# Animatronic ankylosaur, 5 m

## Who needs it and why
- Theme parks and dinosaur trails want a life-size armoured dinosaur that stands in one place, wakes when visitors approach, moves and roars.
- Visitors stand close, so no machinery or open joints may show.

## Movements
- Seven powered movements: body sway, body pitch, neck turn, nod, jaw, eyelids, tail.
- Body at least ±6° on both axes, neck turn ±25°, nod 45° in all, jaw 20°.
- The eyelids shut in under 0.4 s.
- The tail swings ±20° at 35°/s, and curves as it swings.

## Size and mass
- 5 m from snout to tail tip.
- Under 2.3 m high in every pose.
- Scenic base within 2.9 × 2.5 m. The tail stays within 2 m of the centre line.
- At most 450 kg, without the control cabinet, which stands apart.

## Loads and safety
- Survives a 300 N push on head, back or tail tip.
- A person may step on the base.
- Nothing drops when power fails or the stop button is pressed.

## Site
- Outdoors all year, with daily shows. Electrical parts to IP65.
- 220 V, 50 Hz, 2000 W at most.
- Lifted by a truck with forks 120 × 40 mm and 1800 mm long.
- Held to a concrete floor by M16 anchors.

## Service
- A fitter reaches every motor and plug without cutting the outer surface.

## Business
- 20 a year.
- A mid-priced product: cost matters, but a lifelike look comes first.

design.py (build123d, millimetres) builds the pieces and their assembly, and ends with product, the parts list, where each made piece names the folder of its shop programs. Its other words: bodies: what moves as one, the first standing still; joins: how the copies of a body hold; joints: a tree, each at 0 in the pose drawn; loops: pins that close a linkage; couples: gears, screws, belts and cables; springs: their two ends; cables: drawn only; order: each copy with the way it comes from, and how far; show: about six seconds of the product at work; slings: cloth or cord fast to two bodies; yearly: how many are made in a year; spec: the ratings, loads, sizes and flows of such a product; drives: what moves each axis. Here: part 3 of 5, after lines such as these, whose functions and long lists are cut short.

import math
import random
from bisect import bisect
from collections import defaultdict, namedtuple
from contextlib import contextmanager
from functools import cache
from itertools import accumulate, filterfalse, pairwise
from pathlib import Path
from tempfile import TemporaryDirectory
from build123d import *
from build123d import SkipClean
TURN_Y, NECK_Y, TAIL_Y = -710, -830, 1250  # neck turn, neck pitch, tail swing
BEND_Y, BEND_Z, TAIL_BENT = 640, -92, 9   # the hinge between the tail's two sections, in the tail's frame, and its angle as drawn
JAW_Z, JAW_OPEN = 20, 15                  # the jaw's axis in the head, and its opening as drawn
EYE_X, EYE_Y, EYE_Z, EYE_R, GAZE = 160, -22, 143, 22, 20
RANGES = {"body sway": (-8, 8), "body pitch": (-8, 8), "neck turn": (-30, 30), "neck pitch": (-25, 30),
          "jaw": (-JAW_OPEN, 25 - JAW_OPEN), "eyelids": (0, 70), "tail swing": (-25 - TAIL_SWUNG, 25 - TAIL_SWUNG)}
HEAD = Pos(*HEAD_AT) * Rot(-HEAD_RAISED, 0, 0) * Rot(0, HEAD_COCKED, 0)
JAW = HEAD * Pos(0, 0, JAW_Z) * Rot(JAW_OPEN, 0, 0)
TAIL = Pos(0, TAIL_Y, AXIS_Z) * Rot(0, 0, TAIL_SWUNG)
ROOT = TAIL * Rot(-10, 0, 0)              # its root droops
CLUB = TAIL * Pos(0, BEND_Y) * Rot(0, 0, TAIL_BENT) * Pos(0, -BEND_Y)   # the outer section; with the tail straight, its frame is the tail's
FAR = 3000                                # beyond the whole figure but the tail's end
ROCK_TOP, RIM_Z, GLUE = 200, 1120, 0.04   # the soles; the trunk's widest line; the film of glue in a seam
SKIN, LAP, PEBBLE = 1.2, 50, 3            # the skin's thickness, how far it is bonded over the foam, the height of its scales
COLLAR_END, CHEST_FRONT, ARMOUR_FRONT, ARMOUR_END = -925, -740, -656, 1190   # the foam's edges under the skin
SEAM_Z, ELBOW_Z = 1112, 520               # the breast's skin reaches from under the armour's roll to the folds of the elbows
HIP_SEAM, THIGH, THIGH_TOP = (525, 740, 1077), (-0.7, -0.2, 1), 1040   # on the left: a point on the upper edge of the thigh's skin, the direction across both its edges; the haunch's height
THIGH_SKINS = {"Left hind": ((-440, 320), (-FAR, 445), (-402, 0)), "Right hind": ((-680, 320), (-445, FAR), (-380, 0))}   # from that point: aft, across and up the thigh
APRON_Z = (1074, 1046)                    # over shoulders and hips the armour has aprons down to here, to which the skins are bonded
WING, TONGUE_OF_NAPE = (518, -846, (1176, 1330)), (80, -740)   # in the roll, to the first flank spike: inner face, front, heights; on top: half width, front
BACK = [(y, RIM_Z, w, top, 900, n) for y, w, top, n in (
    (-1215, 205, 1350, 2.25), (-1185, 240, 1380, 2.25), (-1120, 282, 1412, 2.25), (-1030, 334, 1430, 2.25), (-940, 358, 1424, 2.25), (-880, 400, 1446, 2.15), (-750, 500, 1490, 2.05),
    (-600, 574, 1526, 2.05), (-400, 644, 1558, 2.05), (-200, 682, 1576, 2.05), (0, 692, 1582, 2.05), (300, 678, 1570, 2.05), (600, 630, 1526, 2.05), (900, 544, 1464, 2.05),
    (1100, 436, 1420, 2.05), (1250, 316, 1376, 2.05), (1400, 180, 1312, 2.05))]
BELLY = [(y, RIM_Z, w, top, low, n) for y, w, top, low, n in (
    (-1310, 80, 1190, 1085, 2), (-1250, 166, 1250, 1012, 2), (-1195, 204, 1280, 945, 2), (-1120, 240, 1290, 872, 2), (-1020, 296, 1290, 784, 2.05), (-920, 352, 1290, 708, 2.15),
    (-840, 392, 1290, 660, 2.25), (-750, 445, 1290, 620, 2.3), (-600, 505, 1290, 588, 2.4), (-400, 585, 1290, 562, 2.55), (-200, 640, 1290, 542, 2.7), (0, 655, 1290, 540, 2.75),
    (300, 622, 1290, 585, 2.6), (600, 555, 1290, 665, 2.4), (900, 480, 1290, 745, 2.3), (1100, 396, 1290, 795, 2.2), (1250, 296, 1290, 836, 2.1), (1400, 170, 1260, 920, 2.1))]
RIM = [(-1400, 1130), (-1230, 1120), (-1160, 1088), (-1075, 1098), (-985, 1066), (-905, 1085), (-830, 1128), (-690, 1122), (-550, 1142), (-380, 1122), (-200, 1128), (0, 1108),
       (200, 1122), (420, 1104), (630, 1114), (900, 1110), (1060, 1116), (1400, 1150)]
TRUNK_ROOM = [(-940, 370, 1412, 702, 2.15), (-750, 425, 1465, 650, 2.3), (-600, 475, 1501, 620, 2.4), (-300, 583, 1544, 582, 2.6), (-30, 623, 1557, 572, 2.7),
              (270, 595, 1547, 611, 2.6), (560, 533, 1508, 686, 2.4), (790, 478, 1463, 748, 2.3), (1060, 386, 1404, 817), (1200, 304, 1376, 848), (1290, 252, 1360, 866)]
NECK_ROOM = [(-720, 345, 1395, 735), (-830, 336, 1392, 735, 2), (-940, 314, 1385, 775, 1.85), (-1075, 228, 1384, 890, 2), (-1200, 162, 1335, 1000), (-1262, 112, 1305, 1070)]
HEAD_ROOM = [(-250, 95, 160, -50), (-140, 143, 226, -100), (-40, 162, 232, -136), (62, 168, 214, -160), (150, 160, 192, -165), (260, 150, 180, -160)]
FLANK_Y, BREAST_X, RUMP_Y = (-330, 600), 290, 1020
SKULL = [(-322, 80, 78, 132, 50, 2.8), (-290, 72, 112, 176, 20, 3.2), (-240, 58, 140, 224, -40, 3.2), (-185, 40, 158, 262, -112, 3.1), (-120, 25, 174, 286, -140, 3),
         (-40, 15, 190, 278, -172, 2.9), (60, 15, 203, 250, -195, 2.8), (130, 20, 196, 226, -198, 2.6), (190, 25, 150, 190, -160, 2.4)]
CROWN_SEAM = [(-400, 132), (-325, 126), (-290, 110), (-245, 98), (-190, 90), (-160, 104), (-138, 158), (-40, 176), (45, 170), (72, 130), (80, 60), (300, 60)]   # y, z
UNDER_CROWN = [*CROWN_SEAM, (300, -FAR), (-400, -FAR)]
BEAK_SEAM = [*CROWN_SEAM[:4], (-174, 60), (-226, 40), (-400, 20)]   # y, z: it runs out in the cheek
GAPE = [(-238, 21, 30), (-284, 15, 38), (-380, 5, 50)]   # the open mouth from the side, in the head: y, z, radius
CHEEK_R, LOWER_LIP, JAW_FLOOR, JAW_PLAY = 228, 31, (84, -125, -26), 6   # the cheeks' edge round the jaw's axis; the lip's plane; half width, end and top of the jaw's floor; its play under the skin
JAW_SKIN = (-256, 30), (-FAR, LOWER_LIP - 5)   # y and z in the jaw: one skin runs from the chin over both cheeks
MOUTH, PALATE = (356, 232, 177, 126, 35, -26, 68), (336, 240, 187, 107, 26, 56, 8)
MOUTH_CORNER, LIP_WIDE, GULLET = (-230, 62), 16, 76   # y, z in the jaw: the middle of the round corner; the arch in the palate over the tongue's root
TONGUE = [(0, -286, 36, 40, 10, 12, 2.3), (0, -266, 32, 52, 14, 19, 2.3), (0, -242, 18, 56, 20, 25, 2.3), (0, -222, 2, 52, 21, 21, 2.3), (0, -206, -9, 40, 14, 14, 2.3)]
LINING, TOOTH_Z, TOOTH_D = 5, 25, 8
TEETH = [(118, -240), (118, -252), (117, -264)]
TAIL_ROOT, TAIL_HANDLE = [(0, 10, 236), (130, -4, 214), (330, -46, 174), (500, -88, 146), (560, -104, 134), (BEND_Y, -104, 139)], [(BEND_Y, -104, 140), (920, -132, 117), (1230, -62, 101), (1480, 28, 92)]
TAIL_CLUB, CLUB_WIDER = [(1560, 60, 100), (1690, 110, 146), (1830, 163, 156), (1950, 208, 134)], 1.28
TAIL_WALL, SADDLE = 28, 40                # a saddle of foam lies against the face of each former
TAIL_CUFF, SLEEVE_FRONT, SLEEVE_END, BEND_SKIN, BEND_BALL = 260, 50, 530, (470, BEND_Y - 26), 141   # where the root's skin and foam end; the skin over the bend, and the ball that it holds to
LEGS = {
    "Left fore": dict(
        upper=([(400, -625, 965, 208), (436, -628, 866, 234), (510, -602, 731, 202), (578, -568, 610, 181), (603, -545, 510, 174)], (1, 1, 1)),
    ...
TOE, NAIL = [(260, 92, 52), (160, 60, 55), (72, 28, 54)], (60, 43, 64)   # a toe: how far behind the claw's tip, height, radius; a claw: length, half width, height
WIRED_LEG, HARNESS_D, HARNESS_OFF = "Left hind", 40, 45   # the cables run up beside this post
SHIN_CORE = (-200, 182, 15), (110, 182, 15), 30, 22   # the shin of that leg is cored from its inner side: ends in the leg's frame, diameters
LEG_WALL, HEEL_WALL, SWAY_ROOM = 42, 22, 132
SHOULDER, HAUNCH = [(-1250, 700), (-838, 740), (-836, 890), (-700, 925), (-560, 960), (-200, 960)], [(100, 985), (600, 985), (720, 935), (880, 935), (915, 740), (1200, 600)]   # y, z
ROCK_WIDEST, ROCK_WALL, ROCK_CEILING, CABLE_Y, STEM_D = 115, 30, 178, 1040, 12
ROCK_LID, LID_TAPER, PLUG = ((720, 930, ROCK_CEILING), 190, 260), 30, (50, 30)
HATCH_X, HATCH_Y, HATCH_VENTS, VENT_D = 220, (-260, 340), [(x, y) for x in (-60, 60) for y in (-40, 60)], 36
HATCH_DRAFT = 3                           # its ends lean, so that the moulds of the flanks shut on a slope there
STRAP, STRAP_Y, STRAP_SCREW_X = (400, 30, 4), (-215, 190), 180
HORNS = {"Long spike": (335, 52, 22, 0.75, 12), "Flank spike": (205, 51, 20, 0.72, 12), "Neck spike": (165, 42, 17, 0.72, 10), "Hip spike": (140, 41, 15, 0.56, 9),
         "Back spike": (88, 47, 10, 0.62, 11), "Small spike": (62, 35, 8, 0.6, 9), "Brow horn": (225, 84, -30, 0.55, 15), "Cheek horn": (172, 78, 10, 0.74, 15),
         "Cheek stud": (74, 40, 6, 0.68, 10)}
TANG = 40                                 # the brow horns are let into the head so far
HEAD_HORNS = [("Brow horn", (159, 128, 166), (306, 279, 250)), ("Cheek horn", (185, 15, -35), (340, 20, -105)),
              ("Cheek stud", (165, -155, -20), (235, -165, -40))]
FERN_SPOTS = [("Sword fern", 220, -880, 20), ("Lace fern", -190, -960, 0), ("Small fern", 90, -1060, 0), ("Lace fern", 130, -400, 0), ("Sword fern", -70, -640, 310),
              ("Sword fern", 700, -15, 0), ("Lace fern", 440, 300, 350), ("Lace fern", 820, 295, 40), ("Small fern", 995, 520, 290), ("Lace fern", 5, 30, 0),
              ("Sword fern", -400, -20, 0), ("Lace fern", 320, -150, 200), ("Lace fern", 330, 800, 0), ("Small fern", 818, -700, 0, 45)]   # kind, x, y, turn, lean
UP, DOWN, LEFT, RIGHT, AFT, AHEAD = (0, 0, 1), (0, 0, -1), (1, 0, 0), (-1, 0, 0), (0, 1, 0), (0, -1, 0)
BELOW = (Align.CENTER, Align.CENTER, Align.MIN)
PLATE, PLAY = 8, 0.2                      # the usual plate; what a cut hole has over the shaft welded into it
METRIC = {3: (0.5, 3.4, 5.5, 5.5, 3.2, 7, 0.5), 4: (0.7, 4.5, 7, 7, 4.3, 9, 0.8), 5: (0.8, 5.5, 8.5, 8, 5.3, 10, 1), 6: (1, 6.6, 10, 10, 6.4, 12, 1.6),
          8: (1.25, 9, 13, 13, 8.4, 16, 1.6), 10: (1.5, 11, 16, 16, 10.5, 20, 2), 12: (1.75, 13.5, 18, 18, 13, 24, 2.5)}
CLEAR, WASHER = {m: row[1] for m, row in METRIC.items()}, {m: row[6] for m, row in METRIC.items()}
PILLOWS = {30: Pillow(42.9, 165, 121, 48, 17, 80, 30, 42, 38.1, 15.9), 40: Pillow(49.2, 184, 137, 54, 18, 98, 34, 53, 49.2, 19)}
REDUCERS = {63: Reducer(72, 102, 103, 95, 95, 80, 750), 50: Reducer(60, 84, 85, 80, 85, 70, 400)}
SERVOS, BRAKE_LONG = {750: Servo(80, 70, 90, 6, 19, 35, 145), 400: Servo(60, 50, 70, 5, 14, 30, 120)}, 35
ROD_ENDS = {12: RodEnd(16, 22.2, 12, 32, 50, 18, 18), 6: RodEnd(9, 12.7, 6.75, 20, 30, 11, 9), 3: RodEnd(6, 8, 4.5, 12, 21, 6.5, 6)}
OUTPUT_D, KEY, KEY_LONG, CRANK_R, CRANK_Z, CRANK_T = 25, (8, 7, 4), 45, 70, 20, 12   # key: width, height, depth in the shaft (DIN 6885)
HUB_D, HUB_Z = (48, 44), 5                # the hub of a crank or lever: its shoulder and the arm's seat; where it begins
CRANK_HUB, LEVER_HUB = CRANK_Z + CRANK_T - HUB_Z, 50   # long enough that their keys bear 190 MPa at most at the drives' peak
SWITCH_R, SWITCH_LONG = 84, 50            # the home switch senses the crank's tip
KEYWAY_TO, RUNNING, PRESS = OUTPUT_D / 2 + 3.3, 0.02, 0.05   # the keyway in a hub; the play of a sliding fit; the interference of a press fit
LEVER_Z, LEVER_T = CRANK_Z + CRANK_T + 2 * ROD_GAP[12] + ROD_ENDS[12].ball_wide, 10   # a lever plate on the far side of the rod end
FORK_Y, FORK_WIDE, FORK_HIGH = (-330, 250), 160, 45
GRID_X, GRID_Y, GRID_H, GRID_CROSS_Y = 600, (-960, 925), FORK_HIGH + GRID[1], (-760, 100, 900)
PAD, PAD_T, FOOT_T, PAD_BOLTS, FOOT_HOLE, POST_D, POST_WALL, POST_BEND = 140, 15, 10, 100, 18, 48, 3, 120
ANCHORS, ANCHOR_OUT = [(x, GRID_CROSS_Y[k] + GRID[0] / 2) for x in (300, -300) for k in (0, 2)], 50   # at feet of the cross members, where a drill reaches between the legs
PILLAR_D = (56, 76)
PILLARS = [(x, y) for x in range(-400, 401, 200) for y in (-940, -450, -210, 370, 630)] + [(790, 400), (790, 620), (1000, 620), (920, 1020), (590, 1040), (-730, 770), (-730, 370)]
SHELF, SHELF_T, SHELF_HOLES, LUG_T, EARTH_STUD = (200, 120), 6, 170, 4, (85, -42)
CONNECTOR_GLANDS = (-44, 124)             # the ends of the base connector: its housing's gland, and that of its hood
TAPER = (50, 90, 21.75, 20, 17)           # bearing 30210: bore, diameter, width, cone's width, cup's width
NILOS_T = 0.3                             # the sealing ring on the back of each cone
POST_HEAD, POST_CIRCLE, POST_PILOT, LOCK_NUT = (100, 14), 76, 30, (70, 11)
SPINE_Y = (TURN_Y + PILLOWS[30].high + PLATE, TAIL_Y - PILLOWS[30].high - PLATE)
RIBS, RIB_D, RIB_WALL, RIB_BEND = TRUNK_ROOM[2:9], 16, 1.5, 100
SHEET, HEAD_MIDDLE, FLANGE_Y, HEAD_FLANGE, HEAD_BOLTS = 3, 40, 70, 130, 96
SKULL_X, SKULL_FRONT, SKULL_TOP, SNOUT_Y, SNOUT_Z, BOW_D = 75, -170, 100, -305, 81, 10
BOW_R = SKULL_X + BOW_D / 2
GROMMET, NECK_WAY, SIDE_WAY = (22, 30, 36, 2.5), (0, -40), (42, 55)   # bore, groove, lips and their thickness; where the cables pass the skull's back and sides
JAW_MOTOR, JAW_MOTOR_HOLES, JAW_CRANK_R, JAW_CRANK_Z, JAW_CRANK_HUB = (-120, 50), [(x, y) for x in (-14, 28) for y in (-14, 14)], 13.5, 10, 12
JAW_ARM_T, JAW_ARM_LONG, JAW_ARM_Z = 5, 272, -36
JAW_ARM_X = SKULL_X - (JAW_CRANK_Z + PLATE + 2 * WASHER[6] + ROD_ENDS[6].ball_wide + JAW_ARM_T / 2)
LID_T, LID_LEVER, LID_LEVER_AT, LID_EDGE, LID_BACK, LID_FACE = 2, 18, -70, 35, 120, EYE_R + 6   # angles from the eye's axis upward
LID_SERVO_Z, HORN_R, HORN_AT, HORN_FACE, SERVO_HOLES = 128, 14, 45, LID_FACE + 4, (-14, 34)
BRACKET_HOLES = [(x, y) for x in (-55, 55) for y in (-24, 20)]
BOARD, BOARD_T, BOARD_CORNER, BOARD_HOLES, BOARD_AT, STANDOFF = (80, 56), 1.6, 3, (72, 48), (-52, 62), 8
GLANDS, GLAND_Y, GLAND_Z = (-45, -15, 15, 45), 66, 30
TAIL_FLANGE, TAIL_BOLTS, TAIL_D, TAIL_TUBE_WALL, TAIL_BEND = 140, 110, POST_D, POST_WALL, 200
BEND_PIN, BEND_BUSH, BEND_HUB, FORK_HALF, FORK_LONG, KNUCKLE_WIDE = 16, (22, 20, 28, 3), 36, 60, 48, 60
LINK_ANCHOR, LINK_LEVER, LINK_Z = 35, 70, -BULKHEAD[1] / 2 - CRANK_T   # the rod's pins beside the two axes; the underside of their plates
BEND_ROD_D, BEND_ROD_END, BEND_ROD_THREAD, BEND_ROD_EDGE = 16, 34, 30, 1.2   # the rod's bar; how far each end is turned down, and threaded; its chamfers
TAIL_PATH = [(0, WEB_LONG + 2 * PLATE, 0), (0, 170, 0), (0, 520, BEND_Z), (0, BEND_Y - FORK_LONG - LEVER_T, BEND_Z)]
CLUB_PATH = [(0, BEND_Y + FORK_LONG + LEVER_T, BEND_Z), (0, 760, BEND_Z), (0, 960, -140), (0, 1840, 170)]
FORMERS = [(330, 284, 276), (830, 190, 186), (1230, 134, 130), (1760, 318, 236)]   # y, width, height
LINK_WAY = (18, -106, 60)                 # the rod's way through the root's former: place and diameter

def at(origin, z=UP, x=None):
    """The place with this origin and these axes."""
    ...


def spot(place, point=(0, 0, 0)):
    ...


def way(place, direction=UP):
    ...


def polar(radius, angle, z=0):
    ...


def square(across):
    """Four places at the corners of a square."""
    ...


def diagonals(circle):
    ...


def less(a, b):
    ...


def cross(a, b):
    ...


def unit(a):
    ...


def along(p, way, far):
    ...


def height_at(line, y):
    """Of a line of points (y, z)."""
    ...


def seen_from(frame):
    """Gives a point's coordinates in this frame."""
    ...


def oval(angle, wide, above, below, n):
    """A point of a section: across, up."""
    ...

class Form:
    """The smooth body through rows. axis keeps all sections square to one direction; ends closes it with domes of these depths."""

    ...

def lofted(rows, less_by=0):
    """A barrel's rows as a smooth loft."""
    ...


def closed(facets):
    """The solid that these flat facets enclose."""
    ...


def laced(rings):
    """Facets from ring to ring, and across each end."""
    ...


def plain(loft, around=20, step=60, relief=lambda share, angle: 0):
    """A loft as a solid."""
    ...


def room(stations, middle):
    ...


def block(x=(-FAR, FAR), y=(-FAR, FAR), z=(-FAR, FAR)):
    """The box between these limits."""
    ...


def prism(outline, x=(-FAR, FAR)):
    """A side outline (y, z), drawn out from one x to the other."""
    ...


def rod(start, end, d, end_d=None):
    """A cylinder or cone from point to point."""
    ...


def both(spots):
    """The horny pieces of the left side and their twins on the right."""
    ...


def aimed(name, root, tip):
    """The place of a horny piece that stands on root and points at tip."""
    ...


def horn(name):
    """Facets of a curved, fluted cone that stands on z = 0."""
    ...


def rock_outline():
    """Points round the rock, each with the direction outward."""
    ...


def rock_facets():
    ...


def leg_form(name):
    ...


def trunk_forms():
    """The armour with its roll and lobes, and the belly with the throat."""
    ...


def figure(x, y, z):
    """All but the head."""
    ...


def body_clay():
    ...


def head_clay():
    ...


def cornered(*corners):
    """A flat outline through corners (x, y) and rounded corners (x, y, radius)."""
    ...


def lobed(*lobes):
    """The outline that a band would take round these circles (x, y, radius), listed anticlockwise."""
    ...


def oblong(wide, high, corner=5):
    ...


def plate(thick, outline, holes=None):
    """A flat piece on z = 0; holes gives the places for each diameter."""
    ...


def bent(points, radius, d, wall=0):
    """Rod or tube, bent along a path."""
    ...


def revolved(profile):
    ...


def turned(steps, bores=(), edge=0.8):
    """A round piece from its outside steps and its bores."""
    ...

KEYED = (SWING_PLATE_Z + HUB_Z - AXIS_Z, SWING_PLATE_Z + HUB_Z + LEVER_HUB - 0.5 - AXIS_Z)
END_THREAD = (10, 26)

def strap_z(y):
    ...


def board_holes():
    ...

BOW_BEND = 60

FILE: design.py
def make_eye_bracket():
    """Its origin lies on the skull's roof under the line of the eyes."""
    eye, servo, arm = EYE_Z - SKULL_TOP - SHEET, LID_SERVO_Z - SKULL_TOP - SHEET, EYE_X - EYE_R - 10
    posts = (HORN_FACE - 30, HORN_FACE - 18)
    with BuildPart() as bracket:
        with BuildSketch():
            with Locations((0, -2)):
                RectangleRounded(136, 60, 6)
        extrude(amount=4)
        with BuildSketch(Plane.XZ) as wings:
            Polygon((42, 0), (68, 0), (arm, eye - 9), (arm, eye + 8), (arm - 18, eye + 8), (42, 10), align=None)
            mirror(about=Plane.YZ)
        extrude(wings.sketch, amount=8, both=True)
        add([block((x - 3.6, x + 3.6), posts, (0, servo + 10)) for x in SERVO_HOLES] + [block(SERVO_HOLES, posts, (0, servo - 10))])
        add([rod((s * (arm - 12), 0, eye), (s * FAR, 0, eye), 8.2) for s in (1, -1)] + [rod((x, y, -1), (x, y, 5), CLEAR[3]) for x, y in BRACKET_HOLES]
            + [rod((x, posts[0], servo + z), (x, posts[1], servo + z), 2.2) for x in SERVO_HOLES for z in (-5, 5)], mode=Mode.SUBTRACT)
    return bracket.part


def make_eye():
    """It looks along +x, turned 20° towards -y, and stands on a stalk."""
    with BuildPart() as eye:
        Sphere(EYE_R, rotation=(0, 90, 0))
        add(rod((0, 0, 0), (-2 * EYE_R, 0, 0), 8))
        add([rod((0, -FAR, 0), (0, FAR, 0), 3.1), rod(polar(EYE_R - 4, -GAZE), polar(FAR, -GAZE), 15)], mode=Mode.SUBTRACT)
    return eye.part


def lid_pin(side=1):
    return Vector(side * LID_LEVER * math.cos(math.radians(LID_LEVER_AT)), HORN_FACE, LID_LEVER * math.sin(math.radians(LID_LEVER_AT)))


def make_left_eyelid():
    inner, pin = EYE_R + 0.5, lid_pin()
    with BuildPart() as lid:
        Sphere(inner + LID_T, rotation=(90, 0, 0))
        with BuildSketch(Plane.XZ):
            Polygon((0, 0), polar(4 * EYE_R, LID_EDGE), polar(4 * EYE_R, LID_BACK), align=None)
        extrude(amount=2 * EYE_R, both=True, mode=Mode.INTERSECT)
        add([rod((0, EYE_R - 1, 0), (0, LID_FACE, 0), 10), rod((0, 1 - EYE_R, 0), (0, 1 - LID_FACE, 0), 10), rod(pin, pin - Vector(0, 9, 0), 7)])
        with BuildSketch(Plane.XZ.offset(-LID_FACE)):
            add(lobed((0, 0, 5), (pin.X, pin.Z, 4.5)))
        extrude(amount=4)
        Sphere(inner, rotation=(90, 0, 0), mode=Mode.SUBTRACT)
        add([rod((0, -FAR, 0), (0, FAR, 0), 3.4), rod(pin, pin - Vector(0, 9, 0), 2.3)], mode=Mode.SUBTRACT)
    return lid.part


def make_right_eyelid():
    with BuildPart() as lid:
        add(mirror(make_left_eyelid(), Plane.YZ, mode=Mode.PRIVATE))
    return lid.part


def make_head_board():
    return plate(BOARD_T, oblong(*BOARD, BOARD_CORNER), {3.2: board_holes()})


# ================================================================ tail
def make_tail_flange():
    return plate(PLATE, oblong(TAIL_FLANGE, TAIL_FLANGE, 12), {CLEAR[10]: square(TAIL_BOLTS), 24: [(0, 0)]})


def make_tail_spine():
    return bent(TAIL_PATH, TAIL_BEND, TAIL_D, TAIL_TUBE_WALL)


def make_club_spine():
    return bent(CLUB_PATH, TAIL_BEND, TAIL_D, TAIL_TUBE_WALL)


def make_knuckle_plate():
    """It closes a spine at the hinge; its hole drains the tube."""
    return plate(LEVER_T, oblong(KNUCKLE_WIDE + 8, 2 * FORK_HALF + 8), {16: [(0, 0)]})


def knuckle_lug(thick, bore, *lever):
    """With a lever, it also carries the rod's pin."""
    half = KNUCKLE_WIDE / 2
    return plate(thick, lobed((0, 0, 27), (-half, -FORK_LONG, 0), (half, -FORK_LONG, 0), *((x, 0, 16) for x in lever)), {bore: [(0, 0)]} | {12: [(x, 0)] for x in lever})


def make_fork_lug():
    """The pair is reamed in line after welding."""
    return knuckle_lug(PLATE, BEND_PIN)


def make_hub_lug():
    return knuckle_lug(PLATE, BEND_HUB + PLAY)


def make_bend_lever():
    return knuckle_lug(CRANK_T, BEND_HUB + PLAY, LINK_LEVER)


BEND_HALF = FORK_HALF - PLATE - BEND_BUSH[3] - 0.5   # end play, for the scatter of the welded fork
BEND_STEPS, BEND_BORES = [(BEND_HUB, -BEND_HALF, BEND_HALF)], [(BEND_BUSH[0], -BEND_HALF, BEND_HALF)]   # the bore is reamed H7 right through after welding


def make_bend_hub():
    return turned(BEND_STEPS, BEND_BORES, 0.5)


def make_link_anchor():
    """It is welded under the rear bulkhead; its origin lies on the tail's axis."""
    front = SPINE_Y[1] - TAIL_Y - 6
    return plate(CRANK_T, lobed((LINK_ANCHOR, 0, 16), (0, front, 0), (2 * LINK_ANCHOR, front, 0)), {12: [(LINK_ANCHOR, 0)]})


def bar_steps(name):
    m, long = ROD_LENGTHS[name]
    return [(m, -long, BEND_ROD_END - long), (BEND_ROD_D, BEND_ROD_END - long, -BEND_ROD_END), (m, -BEND_ROD_END, 0)]


def make_bend_rod():
    """The longest of the push rods is a plain bar, stiff against buckling, with a thread for a rod end at each end."""
    return turned(bar_steps("Bend"), edge=BEND_ROD_EDGE)


def make_tail_rod():
    """A bar like the bend's: a push on the tail's tip would come too near to buckling a threaded rod."""
    return turned(bar_steps("Tail"), edge=BEND_ROD_EDGE)


def former(k):
    """A tail former drops over the spine by its slot."""
    _, wide, high = FORMERS[k]
    with BuildPart() as piece:
        with BuildSketch():
            SlotOverall(wide, high)
            with Locations((0, -high / 2)):
                SlotCenterToCenter(high, TAIL_D + PLAY, rotation=90, mode=Mode.SUBTRACT)
            with Locations(*[polar(high / 4 + 10, angle) * (wide / high if angle % 180 == 0 else 1) for angle in (0, 60, 120, 180)]):
                Circle(high / 4 - 22 if high < 150 else high / 8, mode=Mode.SUBTRACT)
            if k == 0:
                with Locations((LINK_WAY[0], -high / 2)):
                    SlotCenterToCenter(high + 2 * LINK_WAY[1], LINK_WAY[2], rotation=90, mode=Mode.SUBTRACT)
        extrude(amount=SHEET)
    return piece.part


def make_root_former():
    return former(0)


def make_middle_former():
    return former(1)


def make_handle_former():
    return former(2)


def make_club_former():
    return former(3)


# ================================================================ bought parts, to their catalogue sizes
def hexagon(across, z):
    return Solid.extrude(Face(Wire.make_polygon([polar(across / math.sqrt(3), 60 * k, z[0]) for k in range(6)])), (0, 0, z[1] - z[0]))


def upright(d, z):
    return rod((0, 0, z[0]), (0, 0, z[1]), d)


def bought(bodies, hollows=()):
    with BuildPart() as part:
        add(bodies)
        if hollows:
            add(hollows, mode=Mode.SUBTRACT)
    return part.part


def cap_screw(m, long):
    return bought([upright(m, (-long, 0)), upright(METRIC[m][2], (0, m))], [hexagon(round(0.8 * m, 1), (0.45 * m, m))])


def hex_bolt(m, long):
    return bought([upright(m, (-long, 0)), hexagon(METRIC[m][3], (0, {10: 6.4, 12: 7.5}[m]))])


def pan_screw(d, long):
    return bought([upright(d, (-long, 0)), upright(5.5, (0, 1.4)), rod((0, 0, 1.4), (0, 0, 2.4), 5.5, 3.4)])


def set_screw(m, long):
    return bought([upright(m, (-long, 0))], [hexagon(m / 2, (-0.4 * m, 0))])


def thin_nut(m):
    return bought([hexagon(METRIC[m][3], (0, m / 2))], [upright(m, (0, m))])


def lock_nut(m):
    high, ring = {10: (8.4, 11.4), 12: (10.8, 14.4)}[m]
    return bought([hexagon(METRIC[m][3], (0, high)), rod((0, 0, high), (0, 0, ring), 0.94 * METRIC[m][3], 0.8 * METRIC[m][3])], [upright(m, (0, ring))])


def ring(bore, d, thick):
    return bought([upright(d, (0, thick))], [upright(bore, (0, thick))])


def washer(m):
    return ring(*METRIC[m][4:])


def threaded_rod(m, long):
    return bought([upright(m, (-long, 0))])


def dowel(d, long):
    return bought([upright(d, (0, long))])


def key():
    """DIN 6885 form AB, in the keyway of a swing shaft."""
    low, x = KEYED[1] - KEY_LONG + KEY[0] / 2, (OUTPUT_D / 2 - KEY[2], OUTPUT_D / 2 - KEY[2] + KEY[1])
    return bought([block(x, (-KEY[0] / 2, KEY[0] / 2), (low, KEYED[1])), rod((x[0], 0, low), (x[1], 0, low), KEY[0])])


def taper_cup():
    """Its back face lies on z = 0."""
    return revolved([(TAPER[1] / 2, 0), (TAPER[1] / 2, TAPER[4]), (42.5, TAPER[4]), (37.5, 0)])


def taper_cone():
    """With its rollers and cage."""
    front = TAPER[2] - TAPER[3]
    return revolved([(TAPER[0] / 2, front), (37.98, front), (42.46, TAPER[4]), (34, TAPER[2]), (TAPER[0] / 2, TAPER[2])])


def nilos_ring():
    """In the frame of its bearing; its lip runs on the cup's face."""
    inside = [(TAPER[0] / 2 + 0.1, TAPER[2]), (37, TAPER[2]), (43.5, 19.5), (43.5, TAPER[4] + 0.05)]
    return revolved([*inside, (43.5 + NILOS_T, TAPER[4] + 0.05), (43.5 + NILOS_T, 19.7), (37, TAPER[2] + NILOS_T), (TAPER[0] / 2 + 0.1, TAPER[2] + NILOS_T)])


def grommet():
    """Its groove takes a sheet that lies on z = 0."""
    bore, groove, lip, thick = GROMMET
    return turned([(lip, -thick, 0), (groove, 0, SHEET), (lip, SHEET, SHEET + thick)], [(bore, -thick, SHEET + thick)], 0.5)


def slotted_nut():
    slots = [Rot(0, 0, 90 * k) * block((LOCK_NUT[0] / 2 - 2.5, FAR), (-3, 3)) for k in range(4)]
    return bought([upright(LOCK_NUT[0], (0, LOCK_NUT[1]))], [upright(TAPER[0], (0, LOCK_NUT[1])), *slots])


def pillow_housing(bore):
    """Its shaft lies along z, its foot on the -y side."""
    p = PILLOWS[bore]
    foot, z = -p.high + p.foot, (-p.ring_wide / 2, p.ring_wide / 2)
    with BuildPart() as housing:
        with BuildSketch(Plane.XZ.offset(-foot)):
            RectangleRounded(p.long, p.wide, p.wide / 3)
            with Locations((-p.bolts / 2, 0), (p.bolts / 2, 0)):
                SlotOverall(20, 17, mode=Mode.SUBTRACT)
        extrude(amount=p.foot)
        add([upright(p.ring, z), block((-p.ring / 2 + 2, p.ring / 2 - 2), (foot, 0), z), rod((0, 0, 0), (0, p.ring / 2 + 8, 0), 7)])
        add(upright(p.insert + 0.1, (-p.wide, p.wide)), mode=Mode.SUBTRACT)
    return housing.part


def collar_z(bore):
    return (PILLOWS[bore].insert_wide - PILLOWS[bore].short + PILLOWS[bore].ring_wide / 2) / 2


def pillow_insert(bore):
    p = PILLOWS[bore]
    z = (-p.short, p.insert_wide - p.short)
    return bought([upright(p.insert, z)], [upright(bore, z), rod((0, 0, collar_z(bore)), (0, p.ring, collar_z(bore)), 6)])


def worm_room(size, play=0):
    return rod((size, -48 - play, 0), (size, REDUCERS[size].face - 4 + 9 * play, 0), 28 + play)


def reducer_housing(size):
    """The output lies along z through its middle; the motor stands on its +y side."""
    r = REDUCERS[size]
    servo, z = SERVOS[r.watts], r.deep / 2
    with BuildPart() as housing:
        with BuildSketch():
            with Locations(((r.reach - r.half) / 2, 0)):
                RectangleRounded(r.reach + r.half, 2 * r.half, 14)
        extrude(amount=z - 8, both=True)
        add([upright(r.circle + 18, (-z, z)), upright(r.pilot, (-z - 3, z + 3)), rod((size, 0, 0), (size, r.face, 0), servo.pilot),
             block((size - servo.flange / 2, size + servo.flange / 2), (r.face - 10, r.face), (-servo.flange / 2, servo.flange / 2))])
        fins = [block(x, (-r.half + 18, r.half - 18), (k - 2.5, k + 2.5)) for x in ((-FAR, 4 - r.half), (r.reach - 4, FAR)) for k in range(-24, 25, 12)]
        add([upright(40.4, (-FAR, FAR)), upright(2 * size - 28, (-15.2, 15.2)), worm_room(size, 0.5), rod((size, r.face - 3, 0), (size, FAR, 0), servo.pilot), *fins,
             *(rod(t["from"], t["to"], t["d"]) for t in reducer_threads(size))], mode=Mode.SUBTRACT)
    return housing.part


def thread(d, start, end, male=False, pitch=None):
    return {"male": male, "d": d, "pitch": pitch or METRIC[d][0], "from": list(start), "to": list(end)}


def reducer_threads(size):
    r = REDUCERS[size]
    servo = SERVOS[r.watts]
    return ([thread(8, (x, y, s * r.deep / 2), (x, y, s * (r.deep / 2 - 16))) for s in (1, -1) for x, y in diagonals(r.circle)]
            + [thread(servo.screw, (size + x, r.face, z), (size + x, r.face - 10, z)) for x, z in diagonals(servo.circle)])


OUTPUT_TOP = CRANK_Z + CRANK_T - 0.5
TAIL_OUTPUT_TOP = HUB_Z + LEVER_HUB - 0.5   # a push on the tail's tip needs a longer key


def reducer_wheel(size, top=OUTPUT_TOP):
    """With its keyed output shaft; z = 0 is the housing's face."""
    deep = REDUCERS[size].deep
    return bought([upright(40, (-deep - 4, HUB_Z)), upright(2 * size - 28.4, (-deep / 2 - 15, -deep / 2 + 15)), upright(OUTPUT_D - RUNNING, (HUB_Z, top)),
                   block((0, OUTPUT_D / 2 - KEY[2] + KEY[1]), (-KEY[0] / 2, KEY[0] / 2), (HUB_Z, top))], [upright(END_THREAD[0], (top - END_THREAD[1], FAR))])


def motor_shaft(servo):
    return [upright(servo.shaft, (-10, servo.shaft_long)), block((0, servo.shaft / 2 + 2), (-2.5, 2.5), (3, servo.shaft_long))]

def motor_place(size):
    """In the housing's frame."""
    return at((size, REDUCERS[size].face, 0), AHEAD, LEFT)


def reducer_worm(size):
    return bought([worm_room(size)], [motor_place(size) * shaft for shaft in motor_shaft(SERVOS[REDUCERS[size].watts])])


def servo_long(watts, brake):
    return SERVOS[watts].long + BRAKE_LONG * brake


def servo_plugs(watts, brake):
    """Where the leads of power and encoder leave."""
    return [(0, -SERVOS[watts].flange / 2 - 14, z - servo_long(watts, brake)) for z in (44, 12)]


def servo_case(watts, brake=False):
    """Flange, stator, brake and encoder; its face lies on z = 0, its plugs on the -y side."""
    servo, long = SERVOS[watts], servo_long(watts, brake)
    half, corner = servo.flange / 2, servo.circle / 2 - 6
    with BuildPart() as case:
        with BuildSketch():
            RectangleRounded(servo.flange, servo.flange, 4)
            with Locations(*diagonals(servo.circle)):
                Circle(CLEAR[servo.screw] / 2, mode=Mode.SUBTRACT)
        extrude(amount=-8)
        with BuildSketch():
            Rectangle(servo.flange, servo.flange)
            Rectangle(2 * corner, 2 * corner, rotation=45, mode=Mode.INTERSECT)
        extrude(amount=24 - long)
        add([upright(servo.pilot, (0, 3)), upright(2 * corner - 4, (-long, 0)), *(rod((0, 0, plug[2]), plug, 16) for plug in servo_plugs(watts, brake))])
        add([upright(servo.shaft + 0.2, (-20, 3)), upright(half + 1, (39.5 - servo.long, -9.5))], mode=Mode.SUBTRACT)
    return case.part


def servo_rotor(watts):
    servo = SERVOS[watts]
    return bought([*motor_shaft(servo), upright(servo.flange / 2, (40 - servo.long, -10))])


def home_switch():
    """Its sensing face lies on z = 0."""
    return bought([upright(12, (-42, 0)), upright(9, (-SWITCH_LONG, -42))])


def rod_end(m):
    """Its shank points along +x."""
    e = ROD_ENDS[m]
    return bought([upright(e.eye, (-e.eye_wide / 2, e.eye_wide / 2)), rod((e.eye / 4, 0, 0), (e.long - e.screwed - m / 2, 0, 0), 0.9 * e.eye_wide, e.shank),
                   rod((e.long - e.screwed - m / 2, 0, 0), (e.long, 0, 0), e.shank)],
                  [Solid.make_sphere(e.ball / 2 + 0.04), rod((e.long - e.screwed - m / 3, 0, 0), (e.long, 0, 0), m)])


def rod_ball(m):
    e = ROD_ENDS[m]
    return bought([Solid.make_sphere(e.ball / 2)], [upright(m, (-FAR, FAR)), block(z=(e.ball_wide / 2, FAR)), block(z=(-FAR, -e.ball_wide / 2))])


def shoulder_screw(d, long, m):
    """ISO 7379."""
    head = d / 2 + 3
    return bought([upright(1.5 * d, (0, head)), upright(d - 0.03, (-long, 0)), upright(m, (-long - m - 6, 0))], [hexagon(d / 2, (4, head))])


def flanged_bush(pin, d, long, flange, thick):
    """ISO 2795; its outside is s7."""
    return bought([upright(d + 0.04, (-long, 0)), upright(flange, (0, thick))], [upright(pin + 0.03, (-FAR, FAR))])


def jaw_motor_case():
    return bought([block((-20, 38), (-20, 20), (-36, 0)), rod((38, 2, -18), (98, 2, -18), 36), upright(13.6, (0, 2))],
                  [upright(8.1, (-20, 2)), upright(20.4, (-24.2, -13.8)), *(rod((x, y, 0), (x, y, -9), 4) for x, y in JAW_MOTOR_HOLES)])


def jaw_motor_shaft():
    return bought([upright(8, (-20, JAW_CRANK_Z + PLATE)), upright(20, (-24, -14))], [rod((0, -5, JAW_CRANK_Z + PLATE / 2), (0, 5, JAW_CRANK_Z + PLATE / 2), 4.1)])


def lid_servo_case():
    """A standard-size servo; z = 0 is the face of its horn."""
    return bought([block((-10, 30), (-10, 10), (-46, -8)), block((-17.5, 37.5), (-10, 10), (-18, -15.5)), upright(13, (-8, -5))],
                  [upright(6.1, (-14, 0)), *(rod((x, y, -20), (x, y, 0), 3.4) for x in SERVO_HOLES for y in (-5, 5))])


def lid_servo_horn():
    return bought([upright(6, (-14, 0)), upright(10, (-4.5, 0)), block((-HORN_R - 4, HORN_R + 4), (-3.5, 3.5), (-4, 0))], [rod((x, 0, -5), (x, 0, 0), 3) for x in (-HORN_R, HORN_R)])


def lugged(*bodies):
    """A housing with two lugs for a shelf."""
    return bought([block((-SHELF_HOLES / 2 - 9, SHELF_HOLES / 2 + 9), (-20, 20), (0, LUG_T)), *bodies], [rod((s * SHELF_HOLES / 2, 0, 0), (s * SHELF_HOLES / 2, 0, LUG_T), CLEAR[5]) for s in (1, -1)])


def earth_lug():
    """A ring terminal; its barrel points along -y."""
    return bought([upright(10, (0, 1)), block((-2.5, 2.5), (-10, 0), (0, 1)), rod((0, -9, 3), (0, -19, 3), 6)], [upright(5.3, (0, 1))])


def base_connector():
    """Size 24B, mated: housing 56 and hood 76 long. It lies on its side, and the hood pulls off toward +y."""
    return lugged(block((-72, 72), (-28, 28), (0, 60)), block((-60, 60), (28, 104), (GLAND_Z - 21.5, GLAND_Z + 21.5)), rod(*((0, y, GLAND_Z) for y in CONNECTOR_GLANDS), 50))


def junction_box():
    return lugged(block((-70, 70), (-50, 50), (0, 60)), *(rod((x, -GLAND_Y, GLAND_Z), (x, GLAND_Y, GLAND_Z), 24) for x in GLANDS))


def speaker():
    return bought([lugged(block((-70, 70), (-50, 50), (0, 140)))], [rod((0, -30, 72), (0, -50, 72), 40, 124)])


# ================================================================ foam pieces
def carved(bodies, hollows=()):
    """The union of these bodies less these hollows, as the solids into which it falls, the largest first."""
    first, *others = [closed(body) if isinstance(body, list) else body for body in bodies]
    with SkipClean():
        whole = first.fuse(*others) if others else first
        parts = (whole.cut(*hollows) if hollows else whole).solids()
    return parts.sort_by(SortBy.VOLUME, reverse=True) if len(parts) > 1 else parts


def sculpted(bodies, hollows=()):
    with BuildPart() as piece:
        add(carved(bodies, hollows)[0], clean=False)
    return piece.part


def seam(at):
    return at - GLUE / 2, at + GLUE / 2


def foam(seed, blanks, hollows=(), frame=Pos(), clay=body_clay):
    """The part of the figure that lies in these blanks, less these hollows, in a frame of its own."""
    return Part([clay().carve(sculpted(blanks, hollows).solid(), seed).move(frame.inverse())])


def thigh_frame(name):
    side = 1 if name.startswith("Left") else -1
    return at((side * HIP_SEAM[0], *HIP_SEAM[1:]), (side * THIGH[0], *THIGH[1:]), (0, THIGH[2], -THIGH[1]))


# Each skin: the figure that it is stretched over, its frame there, and the limits at which it is trimmed.
ALL = (-FAR, FAR)
TRIMS = {"Breast skin": (body_clay, Pos(), (ALL, (COLLAR_END - LAP, HATCH_Y[0] - 8), (ELBOW_Z, SEAM_Z))),
         "Nape skin": (body_clay, Pos(), (ALL, (COLLAR_END - LAP, ARMOUR_FRONT + LAP), (SEAM_Z, FAR))),
         **{f"{name} skin": (body_clay, thigh_frame(name), limits) for name, limits in THIGH_SKINS.items()},
         "Tail skin": (body_clay, Pos(), (ALL, (ARMOUR_END - LAP, TAIL_Y + TAIL_CUFF), ALL)),
         "Bend skin": (body_clay, TAIL, (ALL, BEND_SKIN, ALL)),
         "Jaw skin": (head_clay, HEAD.inverse() * JAW, (ALL, *JAW_SKIN))}


def skin(name):
    clay, frame, limits = TRIMS[name]
    return closed(clay().skin(frame, limits))


def rock_room():
    """The hollow under the rock, with the ribs by which it sits on the base grid, and its pillars."""
    with BuildPart() as hollow:
        with BuildSketch(Plane.XY.offset(-1)):
            Polygon(*[tuple(p - n * ROCK_WALL)[:2] for p, n in rock_outline()], align=None)
        extrude(amount=ROCK_CEILING + 1)
        add([block((x - 20, x + 20), (-700, 840), (GRID_H - 1, FAR)) for x in (-GRID_X, GRID_X)]
            + [block((-GRID_X, GRID_X), (y - 20, y + 20), (GRID_H - 1, FAR)) for y in GRID_CROSS_Y], mode=Mode.SUBTRACT)
        add([rod((x, y, -2), (x, y, ROCK_TOP), *PILLAR_D) for x, y in PILLARS], mode=Mode.SUBTRACT)
    return hollow.part


def fern_place(x, y, turn, lean=0):
    return Pos(x, y, ROCK_TOP + 6 - lean / 4) * Rot(0, lean, 0) * Rot(0, 0, turn)


def opening(middle, wide, long, high, less=0):
    """A service opening, wider upward."""
    with BuildPart() as hole:
        with BuildSketch(Plane.XY.shift_origin((*middle[:2], 0)).offset(middle[2] - 1)):
            Rectangle(wide - 2 * less, long - 2 * less)
        extrude(amount=high, taper=-LID_TAPER)
    return hole.part


def plug_cone(low, high, play=0):
    return rod((0, 0, low), (0, 0, high), *(PLUG[0] + play + 2 * z * math.tan(math.radians(LID_TAPER)) for z in (low, high)))


PLUG_PLACES = [Pos(x, y + ANCHOR_OUT, ROCK_CEILING) for x, y in ANCHORS]


def rock_holes():
    pockets = [block((x - PAD / 2 - 2, x + PAD / 2 + 2), (y - PAD / 2 - 2, y + PAD / 2 + 2), (GRID_H - 2, FAR)) for x, y, _ in (leg["parting"][0] for leg in LEGS.values())]
    notches = [block((1100, FAR), (CABLE_Y - 32, CABLE_Y + 32), (-1, 52)), *(block((-FAR, -GRID_X), (y - FORK_WIDE / 2, y + FORK_WIDE / 2), (-1, FORK_HIGH + 10)) for y in FORK_Y)]
    return pockets + notches + [fern_place(*fern[1:]) * rod((0, 0, -34), (0, 0, 34), STEM_D) for fern in FERN_SPOTS]


def make_rock():
    return sculpted([rock_facets()], [rock_room(), *rock_holes(), opening(*ROCK_LID, 50), *(place * plug_cone(-3, 48, GLUE) for place in PLUG_PLACES)])


def make_rock_lid():
    """Over the base connector, with a finger hole."""
    x, y, _ = ROCK_LID[0]
    return sculpted([closed(rock_facets()) & opening(*ROCK_LID, 50, GLUE)], [block(z=(-FAR, ROCK_CEILING)), rod((x, y + 90, 0), (x, y + 90, 300), 25)])


def make_anchor_plug():
    return sculpted([plug_cone(0, PLUG[1])])


def leg_plane(name):
    """The plane of a leg's post: x level, z toward the animal's left."""
    foot, knee, top = (Vector(p) for p in LEGS[name]["parting"])
    normal = (knee - foot).cross(top - foot).normalized()
    normal *= math.copysign(1, normal.X)
    return Plane(foot, x_dir=normal.cross(Vector(0, 0, 1)), z_dir=normal)


def leg_frame(name):
    """Its z runs up the post from the elbow, and a little steeper from the knee."""
    _, knee, top = LEGS[name]["parting"]
    return at(knee, along(less(top, knee), UP, 200 * name.endswith("hind")), leg_plane(name).z_dir)


def limb_room(frame, heights, wall):
    """A hollow along a frame's z that never widens inward; wall(point) says where it has to stop."""
    spokes, reach, rings = [tuple(way(frame, polar(1, 22.5 * j))) for j in range(16)], [260] * 16, []
    for z in heights:
        middle = tuple(spot(frame, (0, 0, z)))
        reach = [next((r for r in range(32, most, 4) if wall(*along(middle, spoke, r))), most - 2) for spoke, most in zip(spokes, reach)]
        rings.insert(0, [along(middle, spoke, r) for spoke, r in zip(spokes, reach)])
    return closed(laced(rings))


def upper_room(name):
    def wall(x, y, z):
        foamy = z < SHOULDER[-1][1] if name.endswith("fore") else z < height_at(HAUNCH, y) and trunk_forms()[1](x, y, z) > SWAY_ROOM - LEG_WALL
        return foamy and figure(x, y, z) > -LEG_WALL
    return limb_room(leg_frame(name), (760, *range(620, -41 if name.endswith("fore") else -101, -60)), wall)


def heel_room(name):
    """It opens through the sole, and keeps away from the hollow of the thigh."""
    frame = leg_frame(name)
    local = seen_from(frame)
    return limb_room(at(LEGS[name]["heel"], way(frame, DOWN)), range(520, -1, -40),
                     lambda *p: p[2] > ROCK_TOP - 20 and (leg_form(name)(*p) > -HEEL_WALL or math.hypot(*local(*p)[:2]) < 204))


def slot(start, end, out):
    """The post's way from start to end, open toward out."""
    across = (end - start).cross(out).normalized() * (POST_D - 1)
    return Solid.extrude(Face(Wire.make_polygon([p - across / 2 for p in (start, end, end + out * 330, start + out * 330)])), across)


def leg_rooms(name):
    """The hollow that opens upward, what opens downward, and the way of post and cables between them"""
    (foot, knee, _), up, left = map(Vector, LEGS[name]["parting"]), way(leg_frame(name)), leg_plane(name).z_dir
    if name.endswith("fore"):
        over = (knee - foot).normalized().cross(left) * (POST_D - 1) / 2
        over *= math.copysign(1, over.Z)
        return [upper_room(name)], [slot(foot + over - (knee - foot) * 0.1, knee + over - (knee - foot) * 0.2, -up)], []
    inward = way(leg_frame(name), RIGHT)
    cables = inward * -(HARNESS_OFF + HARNESS_D / 2)
    wired = [slot(foot + cables, knee + cables - (knee - foot) * 0.15, inward), leg_frame(name) * rod(*SHIN_CORE)]
    return [upper_room(name)], [heel_room(name)], wired if name == WIRED_LEG else [rod(foot, knee, POST_D - 1)]


def leg(name):
    """One piece from the toes to the shoulder or hip. It is slit with a knife along its inner side, sprung over its post and glued shut;
    the slit, and the strip of skin over it and over the post's way, are not drawn"""
    side, hind, (x, y, z, r) = 1 if name.startswith("Left") else -1, name.endswith("hind"), LEGS[name]["lower"][0][1]
    top = HAUNCH if hind else SHOULDER
    blank = prism([*top, (top[-1][0], ROCK_TOP), (top[0][0], ROCK_TOP)], sorted((side * 300, side * 1300)))
    armpit = [(side * (BREAST_X + SWAY_ROOM + out), FLANK_Y[0] - SWAY_ROOM, z) for out, z in ((0, 0), (0, 640), (150, 1000), (900, 1000), (900, 0))]
    window = [] if hind else [Solid.extrude(Face(Wire.make_polygon(armpit)), (0, -1000, 0)), block(z=(-FAR, ELBOW_Z + 0.4 * LAP))]
    swept = carved([plain(lofted(BELLY, -SWAY_ROOM), 24, 200)], window)
    return foam((x + side * r, y, z), [blank], [*swept, *(hollow for hollows in leg_rooms(name) for hollow in hollows)], leg_frame(name))


def make_left_fore_leg():
    return leg("Left fore")


def make_right_fore_leg():
    return leg("Right fore")


def make_left_hind_leg():
    return leg("Left hind")


def make_right_hind_leg():
    return leg("Right hind")


def make_left_hind_skin():
    return skin("Left hind skin")


def make_right_hind_skin():
    return skin("Right hind skin")


def make_breast_skin():
    return skin("Breast skin")


def make_nape_skin():
    return skin("Nape skin")


def make_tail_skin():
    return skin("Tail skin")


def make_bend_skin():
    return skin("Bend skin")


def make_jaw_skin():
    return skin("Jaw skin")


def make_claw():
    """A broad, blunt hoof: its sole lies on x = 0, its root in the toe, and it points along z."""
    long, wide, high = NAIL
    return sculpted([laced([[(round(high * (1 - 0.55 * t) * (1 - t ** 5) ** 0.5 * (0.2 + math.sin(a)) / 1.2, 2), round(wide * (1 - 0.3 * t) * (1 - t ** 4) ** 0.45 * math.cos(a), 2), t * long)
                             for j in range(15) for a in [j * (math.pi + 2 * math.asin(0.2)) / 14 - math.asin(0.2)]] for t in (0, 0.2, 0.4, 0.57, 0.72, 0.84, 0.93, 0.98)])])


def trunk_room():
    return room(TRUNK_ROOM, RIM_Z)


def by_rim(side, y, x=(-900, 900)):
    """What lies over (1) or under (-1) the crease of the armour, between these limits."""
    line, far = [(v, height_at(RIM, v)) for v in (y[0], *(v for v, _ in RIM if y[0] < v < y[1]), y[1])], RIM_Z + 620 * side
    return prism([*line, (y[1], far), (y[0], far)], x)


def armour_pockets():
    """Between the ribs the armour is thinner"""
    ribs = [block(y=(y - 40, y + 30)) for y, *_ in RIBS[1:-1]]
    return carved([plain(lofted([(*row[:4], 0, row[5]) for row in BACK[6:]], 27), 32, 150)], [*ribs, block(y=(-FAR, RIBS[0][0] + 60)), block(y=(RIBS[-1][0] - 40, FAR)), block(z=(-FAR, RIM_Z - 60)),
                                                                                         *(Solid.extrude(Face(Wire.make_polygon([(s * (w - 24), y, 0) for y, _, w, *_ in BELLY[6:]] + [(s * FAR, 0, 0)])), (0, 0, FAR)) for s in (1, -1))])


def aprons():
    """Their inner faces hang straight down."""
    widths = [(y, wide - 22) for y, _, wide, *_ in BELLY]
    spans = (ARMOUR_FRONT, FLANK_Y[0]), (seam(FLANK_Y[1])[1], RUMP_Y - GLUE)
    return [Solid.extrude(Face(Wire.make_polygon([(s * x, y, z) for x, y in plan])), (0, 0, RIM_Z + 40 - z)) for s in (1, -1) for (front, rear), z in zip(spans, APRON_Z)
            for plan in [[(900, rear), (900, front), *((height_at(widths, y), y) for y in (front, *(y for y, _ in widths if front < y < rear), rear))]]]


def make_armour():
    (face, front, heights), (half, end) = WING, TONGUE_OF_NAPE
    tongues = [*(block(x, (front, ARMOUR_FRONT + 10), heights) for x in ((face, 700), (-700, -face))), block((-half, half), (end, ARMOUR_FRONT + 10), (1400, 1600))]
    return foam((0, 0, 1590), [by_rim(1, (ARMOUR_FRONT, ARMOUR_END)), *tongues, *aprons()], [trunk_room(), *armour_pockets()])


def belly_room():
    """The hollow of the belly, its openings round the posts, and where the legs swell out of it."""
    openings = [block(x, y) for y in ((-FAR, FLANK_Y[0] + GLUE), (FLANK_Y[1] - GLUE, RUMP_Y)) for x in ((-FAR, -BREAST_X), (BREAST_X, FAR))]
    return [trunk_room(), *openings, *carved([block((-1000, 1000), (FLANK_Y[0] - 10, FLANK_Y[1] + 10), (400, RIM_Z - 60))], [plain(lofted(BELLY, -20), 32, 150), block(y=(-240, 350), z=(780, FAR))])]


def make_chest():
    return foam((0, -500, 570), [block((-BREAST_X, BREAST_X), (CHEST_FRONT, seam(FLANK_Y[0])[0]), (500, 850))], [trunk_room()])


def belly_opening(less=0):
    half, front, rear = HATCH_X - less, HATCH_Y[0] + less, HATCH_Y[1] - less
    lean = half * math.tan(math.radians(HATCH_DRAFT))
    plan = [(0, front), (half, front + lean), (half, rear - lean), (0, rear), (-half, rear - lean), (-half, front + lean)]
    return Solid.extrude(Face(Wire.make_polygon([(x, y, 450) for x, y in plan])), (0, 0, 300))


def flank(side):
    return foam((side * 620, 0, 900), [by_rim(-1, (seam(FLANK_Y[0])[1], seam(FLANK_Y[1])[0]), sorted((side * GLUE / 2, side * 710)))], [*belly_room(), belly_opening()])


def make_left_flank():
    return flank(1)


def make_right_flank():
    return flank(-1)


def hatch_room():
    """What lies over the hatch, but for the ridges on which its straps are glued."""
    return carved([trunk_room()], [block((-STRAP[0] / 2, STRAP[0] / 2), (y - 30, y + 30), (-FAR, strap_z(y))) for y in STRAP_Y])[0]


def make_belly_hatch():
    """It comes away downward; its holes let air in, water out, and a key reach its screws."""
    holes = HATCH_VENTS + [(s * STRAP_SCREW_X, y) for s in (1, -1) for y in STRAP_Y]
    return foam((0, 0, 540), [belly_opening(PLAY)], [hatch_room(), *(rod((x, y, 0), (x, y, RIM_Z), VENT_D) for x, y in holes)])


def make_rump():
    return foam((0, 900, 745), [by_rim(-1, (seam(FLANK_Y[1])[1], ARMOUR_END), (-520, 520))], belly_room()[:5])


@cache
def neck_room():
    """The hollow of the neck, and the seat of the head in it."""
    return [room(NECK_ROOM, RIM_Z), HEAD * plain(lofted(SKULL[4:]), 20, 36)]


def make_throat():
    return foam((0, -1130, 880), [by_rim(-1, (-1350, COLLAR_END), (-400, 400))], neck_room())


def make_collar():
    return foam((0, -1060, 1430), [by_rim(1, (-1260, COLLAR_END))], neck_room())


def horn_sockets():
    radius = HORNS["Brow horn"][1]
    socket = revolved([(0, 3 - TANG), (0.58 * radius, 3 - TANG), (0.95 * radius, 3), (0.95 * radius, 2 * TANG), (0, 2 * TANG)])
    return [aimed(*horn) * socket for horn in both(HEAD_HORNS[:1])]


def head_room():
    """The hollow of the head, with the sockets of eyes and lids."""
    sockets = [rod((s * x, EYE_Y, EYE_Z), (s * (x + 40), EYE_Y, EYE_Z), d, end) for s in (1, -1) for x, d, end in ((EYE_X - 50, 66, 60), (EYE_X - 10, 60, 33))]
    levers = block((-EYE_X - 14, EYE_X + 14), (EYE_Y + 18, EYE_Y + HORN_FACE + 12), (EYE_Z - 28, EYE_Z + 6))
    ears = [rod((x, EYE_Y - 30, EYE_Z), (x, EYE_Y + 30, EYE_Z), 14) for x in (-EYE_X, EYE_X)]
    return [room(HEAD_ROOM, HEAD_MIDDLE), *sockets, *ears, levers]


def jaw_at(angle=JAW_OPEN):
    """In the head's frame."""
    return Pos(0, 0, JAW_Z) * Rot(angle, 0, 0)


def jaw_drum(radius):
    return rod((-FAR, 0, JAW_Z), (FAR, 0, JAW_Z), 2 * radius)


def jaw_room():
    """What jaw and lining sweep between the cheeks, and the seat of the palate."""
    wide, end = JAW_FLOOR[0] + JAW_PLAY, JAW_FLOOR[1] + JAW_PLAY
    lining = block((-MOUTH[3] - 4, MOUTH[3] + 4), (-FAR, -160), (-96, SKULL_TOP))
    return [*carved([block(y=(-FAR, -100), z=(-FAR, GAPE[0][1] + 16))], [jaw_drum(CHEEK_R)]), jaw_at(JAW_OPEN + RANGES["jaw"][1]) * block((-wide, wide), (-500, end), (-300, 40)), lining]


def make_crown():
    return foam((0, -100, 290), [block((-260, 260), (-350, 210), (55, 320))], [prism(UNDER_CROWN), *head_room(), *horn_sockets()], clay=head_clay)


def cheek(side):
    blank = prism([*CROWN_SEAM, (300, -260), (-400, -260)], sorted((side * GLUE / 2, side * 300)))
    shell = carved([blank], [prism([(-410, 200), (-245, 200), *BEAK_SEAM[3:-1], (-410, 20)]), *head_room(), *horn_sockets(), *jaw_room()])[0]
    screen = jaw_drum(MOUTH[2] + 2) & block(sorted((side * (BOW_R + BOW_D), side * 148)), (-FAR, -146), (-20, 88))   # it hides the works behind the corner of the mouth
    return foam((side * 200, -20, 60), [shell, screen], clay=head_clay)


def make_left_cheek():
    return cheek(1)


def make_right_cheek():
    return cheek(-1)


def bowl(front, middle, back, wide, level, bottom, brim):
    """Round the jaw's axis."""
    turns = [math.radians(a) for a in (8, 22, 38, 54, 70, 84)]
    rings = [(level + (bottom - level) * math.cos(a) ** 0.74, math.sin(a) ** 0.74) for a in turns] + [(level + (brim - level) * k / 3, 1) for k in (1, 2, 3)]
    rings = [[(round(x, 2), -round(math.sqrt((middle + out) ** 2 - z * z * (brim > bottom)), 2), z) for j in range(32)
              for x, out in [oval(-11.25 * j, wide * size, (front - middle) * size, (middle - back) * size ** 0.5, 3.2)]] for z, size in sorted(rings)]
    return closed(laced(rings))


def inside_of(sizes, lip):
    """The hollow of a bowl."""
    front, middle, back, wide, level, bottom, brim = sizes
    up = math.copysign(LINING, brim - bottom)
    return bowl(front - lip, middle, back + LINING, wide - lip, level, bottom + up, brim + up)


def beak_room():
    """The seats of the snout's bow and of the palate, and room for the teeth and the corners of the lining when the mouth is shut."""
    out, across = BOW_D / 2 - 0.5, (-MOUTH[3] - 2, MOUTH[3] + 2)
    bow = cornered((-BOW_R - out, SNOUT_Y - out, BOW_BEND + out), (BOW_R + out, SNOUT_Y - out, BOW_BEND + out), (BOW_R + out, 0), (-BOW_R - out, 0))
    return [Solid.extrude(bow, (0, 0, 200)), jaw_at(0) * bowl(*PALATE), block(across, (MOUTH_CORNER[0], 0)), block(across, (TEETH[-1][1] - TOOTH_D, 0), (0, 60))]


def make_beak():
    return foam((0, -355, 92), [prism(BEAK_SEAM, (-200, 200))], beak_room(), clay=head_clay)


def side_cut(*corners):
    """A side outline with round corners, right across."""
    return Solid.extrude(Plane.YZ.offset(-200) * cornered(*corners), (400, 0, 0))


def palate_room():
    return [jaw_at(0) * inside_of(PALATE, LINING), side_cut((-400, 0), (-215, 0), (-215, 54, 20), (-400, 54)), rod((0, -215, 0), (0, -100, 0), GULLET)]


def make_palate():
    """The vaulted roof of the mouth, which curves down to the gullet."""
    return sculpted([jaw_at(0) * bowl(*PALATE)], palate_room())


def chin_room():
    """The seats of the lining and of the jaw's arms."""
    return [bowl(*MOUTH), block((-JAW_ARM_X - 2, JAW_ARM_X + 2), (-JAW_ARM_LONG - 6, 0), (JAW_ARM_Z - 8, FAR))]


def make_chin():
    """The scoop of the lower jaw; its floor runs back between the cheeks, under the skin."""
    wide, end, top = JAW_FLOOR
    scoop = carved([jaw_at() * block((-200, 200), (-400, end), (-200, LOWER_LIP))], [jaw_drum(CHEEK_R + JAW_PLAY)])[0]
    return foam(tuple(spot(jaw_at(), (0, -320, -46))), [scoop, jaw_at() * block((-wide, wide), (-300, end), (-200, top))], [jaw_at() * hollow for hollow in chin_room()], jaw_at(), head_clay)


def mouth_room():
    """The hollow, the gape with its round corners, the notches under the snout's bow, and the seats of the teeth."""
    (y, z), lip = MOUTH_CORNER, LOWER_LIP + 1
    return [inside_of(MOUTH, LIP_WIDE), side_cut((-400, lip), (y + z - lip, lip, z - lip), (y + z - lip, 200), (-400, 200)),
            *(block((x - 11, x + 11), (-200, 0), (SNOUT_Z - JAW_Z - BOW_D + 2, FAR)) for x in (BOW_R, -BOW_R)),
            *(rod((s * x, y, TOOTH_Z), (s * x, y, FAR), TOOTH_D) for s in (1, -1) for x, y in TEETH)]


def make_mouth_lining():
    return sculpted([bowl(*MOUTH)], mouth_room())


def make_tongue():
    """It rises from the floor of the mouth, and has a furrow along its top."""
    return sculpted([plain(Form(TONGUE, ends=(20, 14)), 24, 8, lambda share, angle: -3 * (angle == 90) * (0.15 < share < 0.9))])


def make_tooth():
    with BuildPart() as tooth:
        Cylinder(TOOTH_D / 2, 7, align=BELOW)
        with Locations((0, 0, 7)):
            Cone(TOOTH_D / 2, 1, 7, align=BELOW)
    return tooth.part


def former_place(k):
    """In the frame of its section of the tail; z runs along the spine."""
    a, b = next((Vector(a), Vector(b)) for a, b in pairwise(TAIL_PATH + CLUB_PATH) if b[1] > FORMERS[k][0])
    return at(a + (b - a) * (FORMERS[k][0] - a.Y) / (b.Y - a.Y), b - a, RIGHT)


def tail_loft(balls, less_by, **form):
    return Form([(0, y, z, r * (CLUB_WIDER if y > TAIL_CLUB[0][0] else 1) - less_by, r - less_by, r - less_by, 2) for y, z, r in balls], AFT, **form)


def root_room():
    """It narrows to the rim of the root's former."""
    (y, _, high), z = FORMERS[0], former_place(0).position.Z
    return plain(tail_loft([(0, 6, 204), (y - 33, z + 8, high / 2 + 3), (y + 38, z - 6, high / 2), (SLEEVE_END + 20, -98, 112)], 0), 16, 45)


def make_tail_root():
    blank = plain(tail_loft([*TAIL_ROOT[:2], (TAIL_CUFF - 1.6 * LAP, -14, 240), (BEND_Y, -104, 170)], -2), 24, 60)
    return foam(tuple(spot(TAIL, (165, 400, -60))), [TAIL * blank], [TAIL * hollow for hollow in (root_room(), block(y=(-FAR, SLEEVE_FRONT)), block(y=(SLEEVE_END, FAR)))], ROOT)


def tail_room():
    """The hollows of the outer section between its saddles, and the spine's seat in each saddle."""
    places = [former_place(k) for k in range(1, len(FORMERS))]
    hollow = plain(tail_loft([(SLEEVE_END, *TAIL_HANDLE[0][1:]), *TAIL_HANDLE, *TAIL_CLUB], TAIL_WALL, ends=(0, TAIL_CLUB[-1][2] - TAIL_WALL - 10)), 16, 70)
    return [*carved([hollow], [place * upright(500, (SHEET, SHEET + SADDLE)) for place in places]), *(place * upright(TAIL_D - 1, (0, 2 * SADDLE)) for place in places)]


def tail_half(side):
    """Its front is a ball about the hinge, to which the skin over the bend holds."""
    ball = Pos(0, BEND_Y, TAIL_HANDLE[0][1]) * Rot(90, 0, 0) * Solid.make_sphere(BEND_BALL)
    hollows = [*tail_room(), block(sorted((side * GLUE / 2, -side * FAR))), block(y=(-FAR, BEND_Y - 60))]
    return foam(tuple(spot(CLUB, (side * 200, *TAIL_CLUB[2][:2]))), [CLUB * ball, CLUB * block((-260, 260), (BEND_Y + 8, 2150), (-300, 400))], [CLUB * hollow for hollow in hollows], CLUB)


def make_left_tail():
    return tail_half(1)


def make_right_tail():
    return tail_half(-1)


def tail_spikes(rings):
    """Two rows along the tail's top and one along each side, square to its surface."""
    def on_tail(y, angle):
        z, r = (height_at([(ball[0], ball[k]) for ball in TAIL_ROOT + TAIL_HANDLE[1:]], y) for k in (1, 2))
        p = polar(r, angle)
        return p.X, y, z + p.Y

    return [("Small spike", along(on_tail(y, a), out, -3), along(on_tail(y, a), out, 59)) for y in rings for a in (12, 64, 116, 168)
            for out in [unit(cross(less(on_tail(y + 20, a), on_tail(y - 20, a)), less(on_tail(y, a + 1), on_tail(y, a - 1))))]]


def horn_room(name):
    """The thick horns are hollow from the root"""
    length, radius = HORNS[name][:2]
    return [rod((0, 0, -TANG - 1), (0, 0, 0.5 * length), 0.9 * radius, radius / 3)] if radius > 60 else []


def horny(name):
    return sculpted([horn(name)], horn_room(name))


def make_long_spike():
    return horny("Long spike")


def make_flank_spike():
    return horny("Flank spike")


def make_neck_spike():
    return horny("Neck spike")


def make_hip_spike():
    return horny("Hip spike")


def make_back_spike():
    return horny("Back spike")


def make_small_spike():
    return horny("Small spike")


def make_brow_horn():
    return horny("Brow horn")


def make_cheek_horn():
    return horny("Cheek horn")


def make_cheek_stud():
    return horny("Cheek stud")
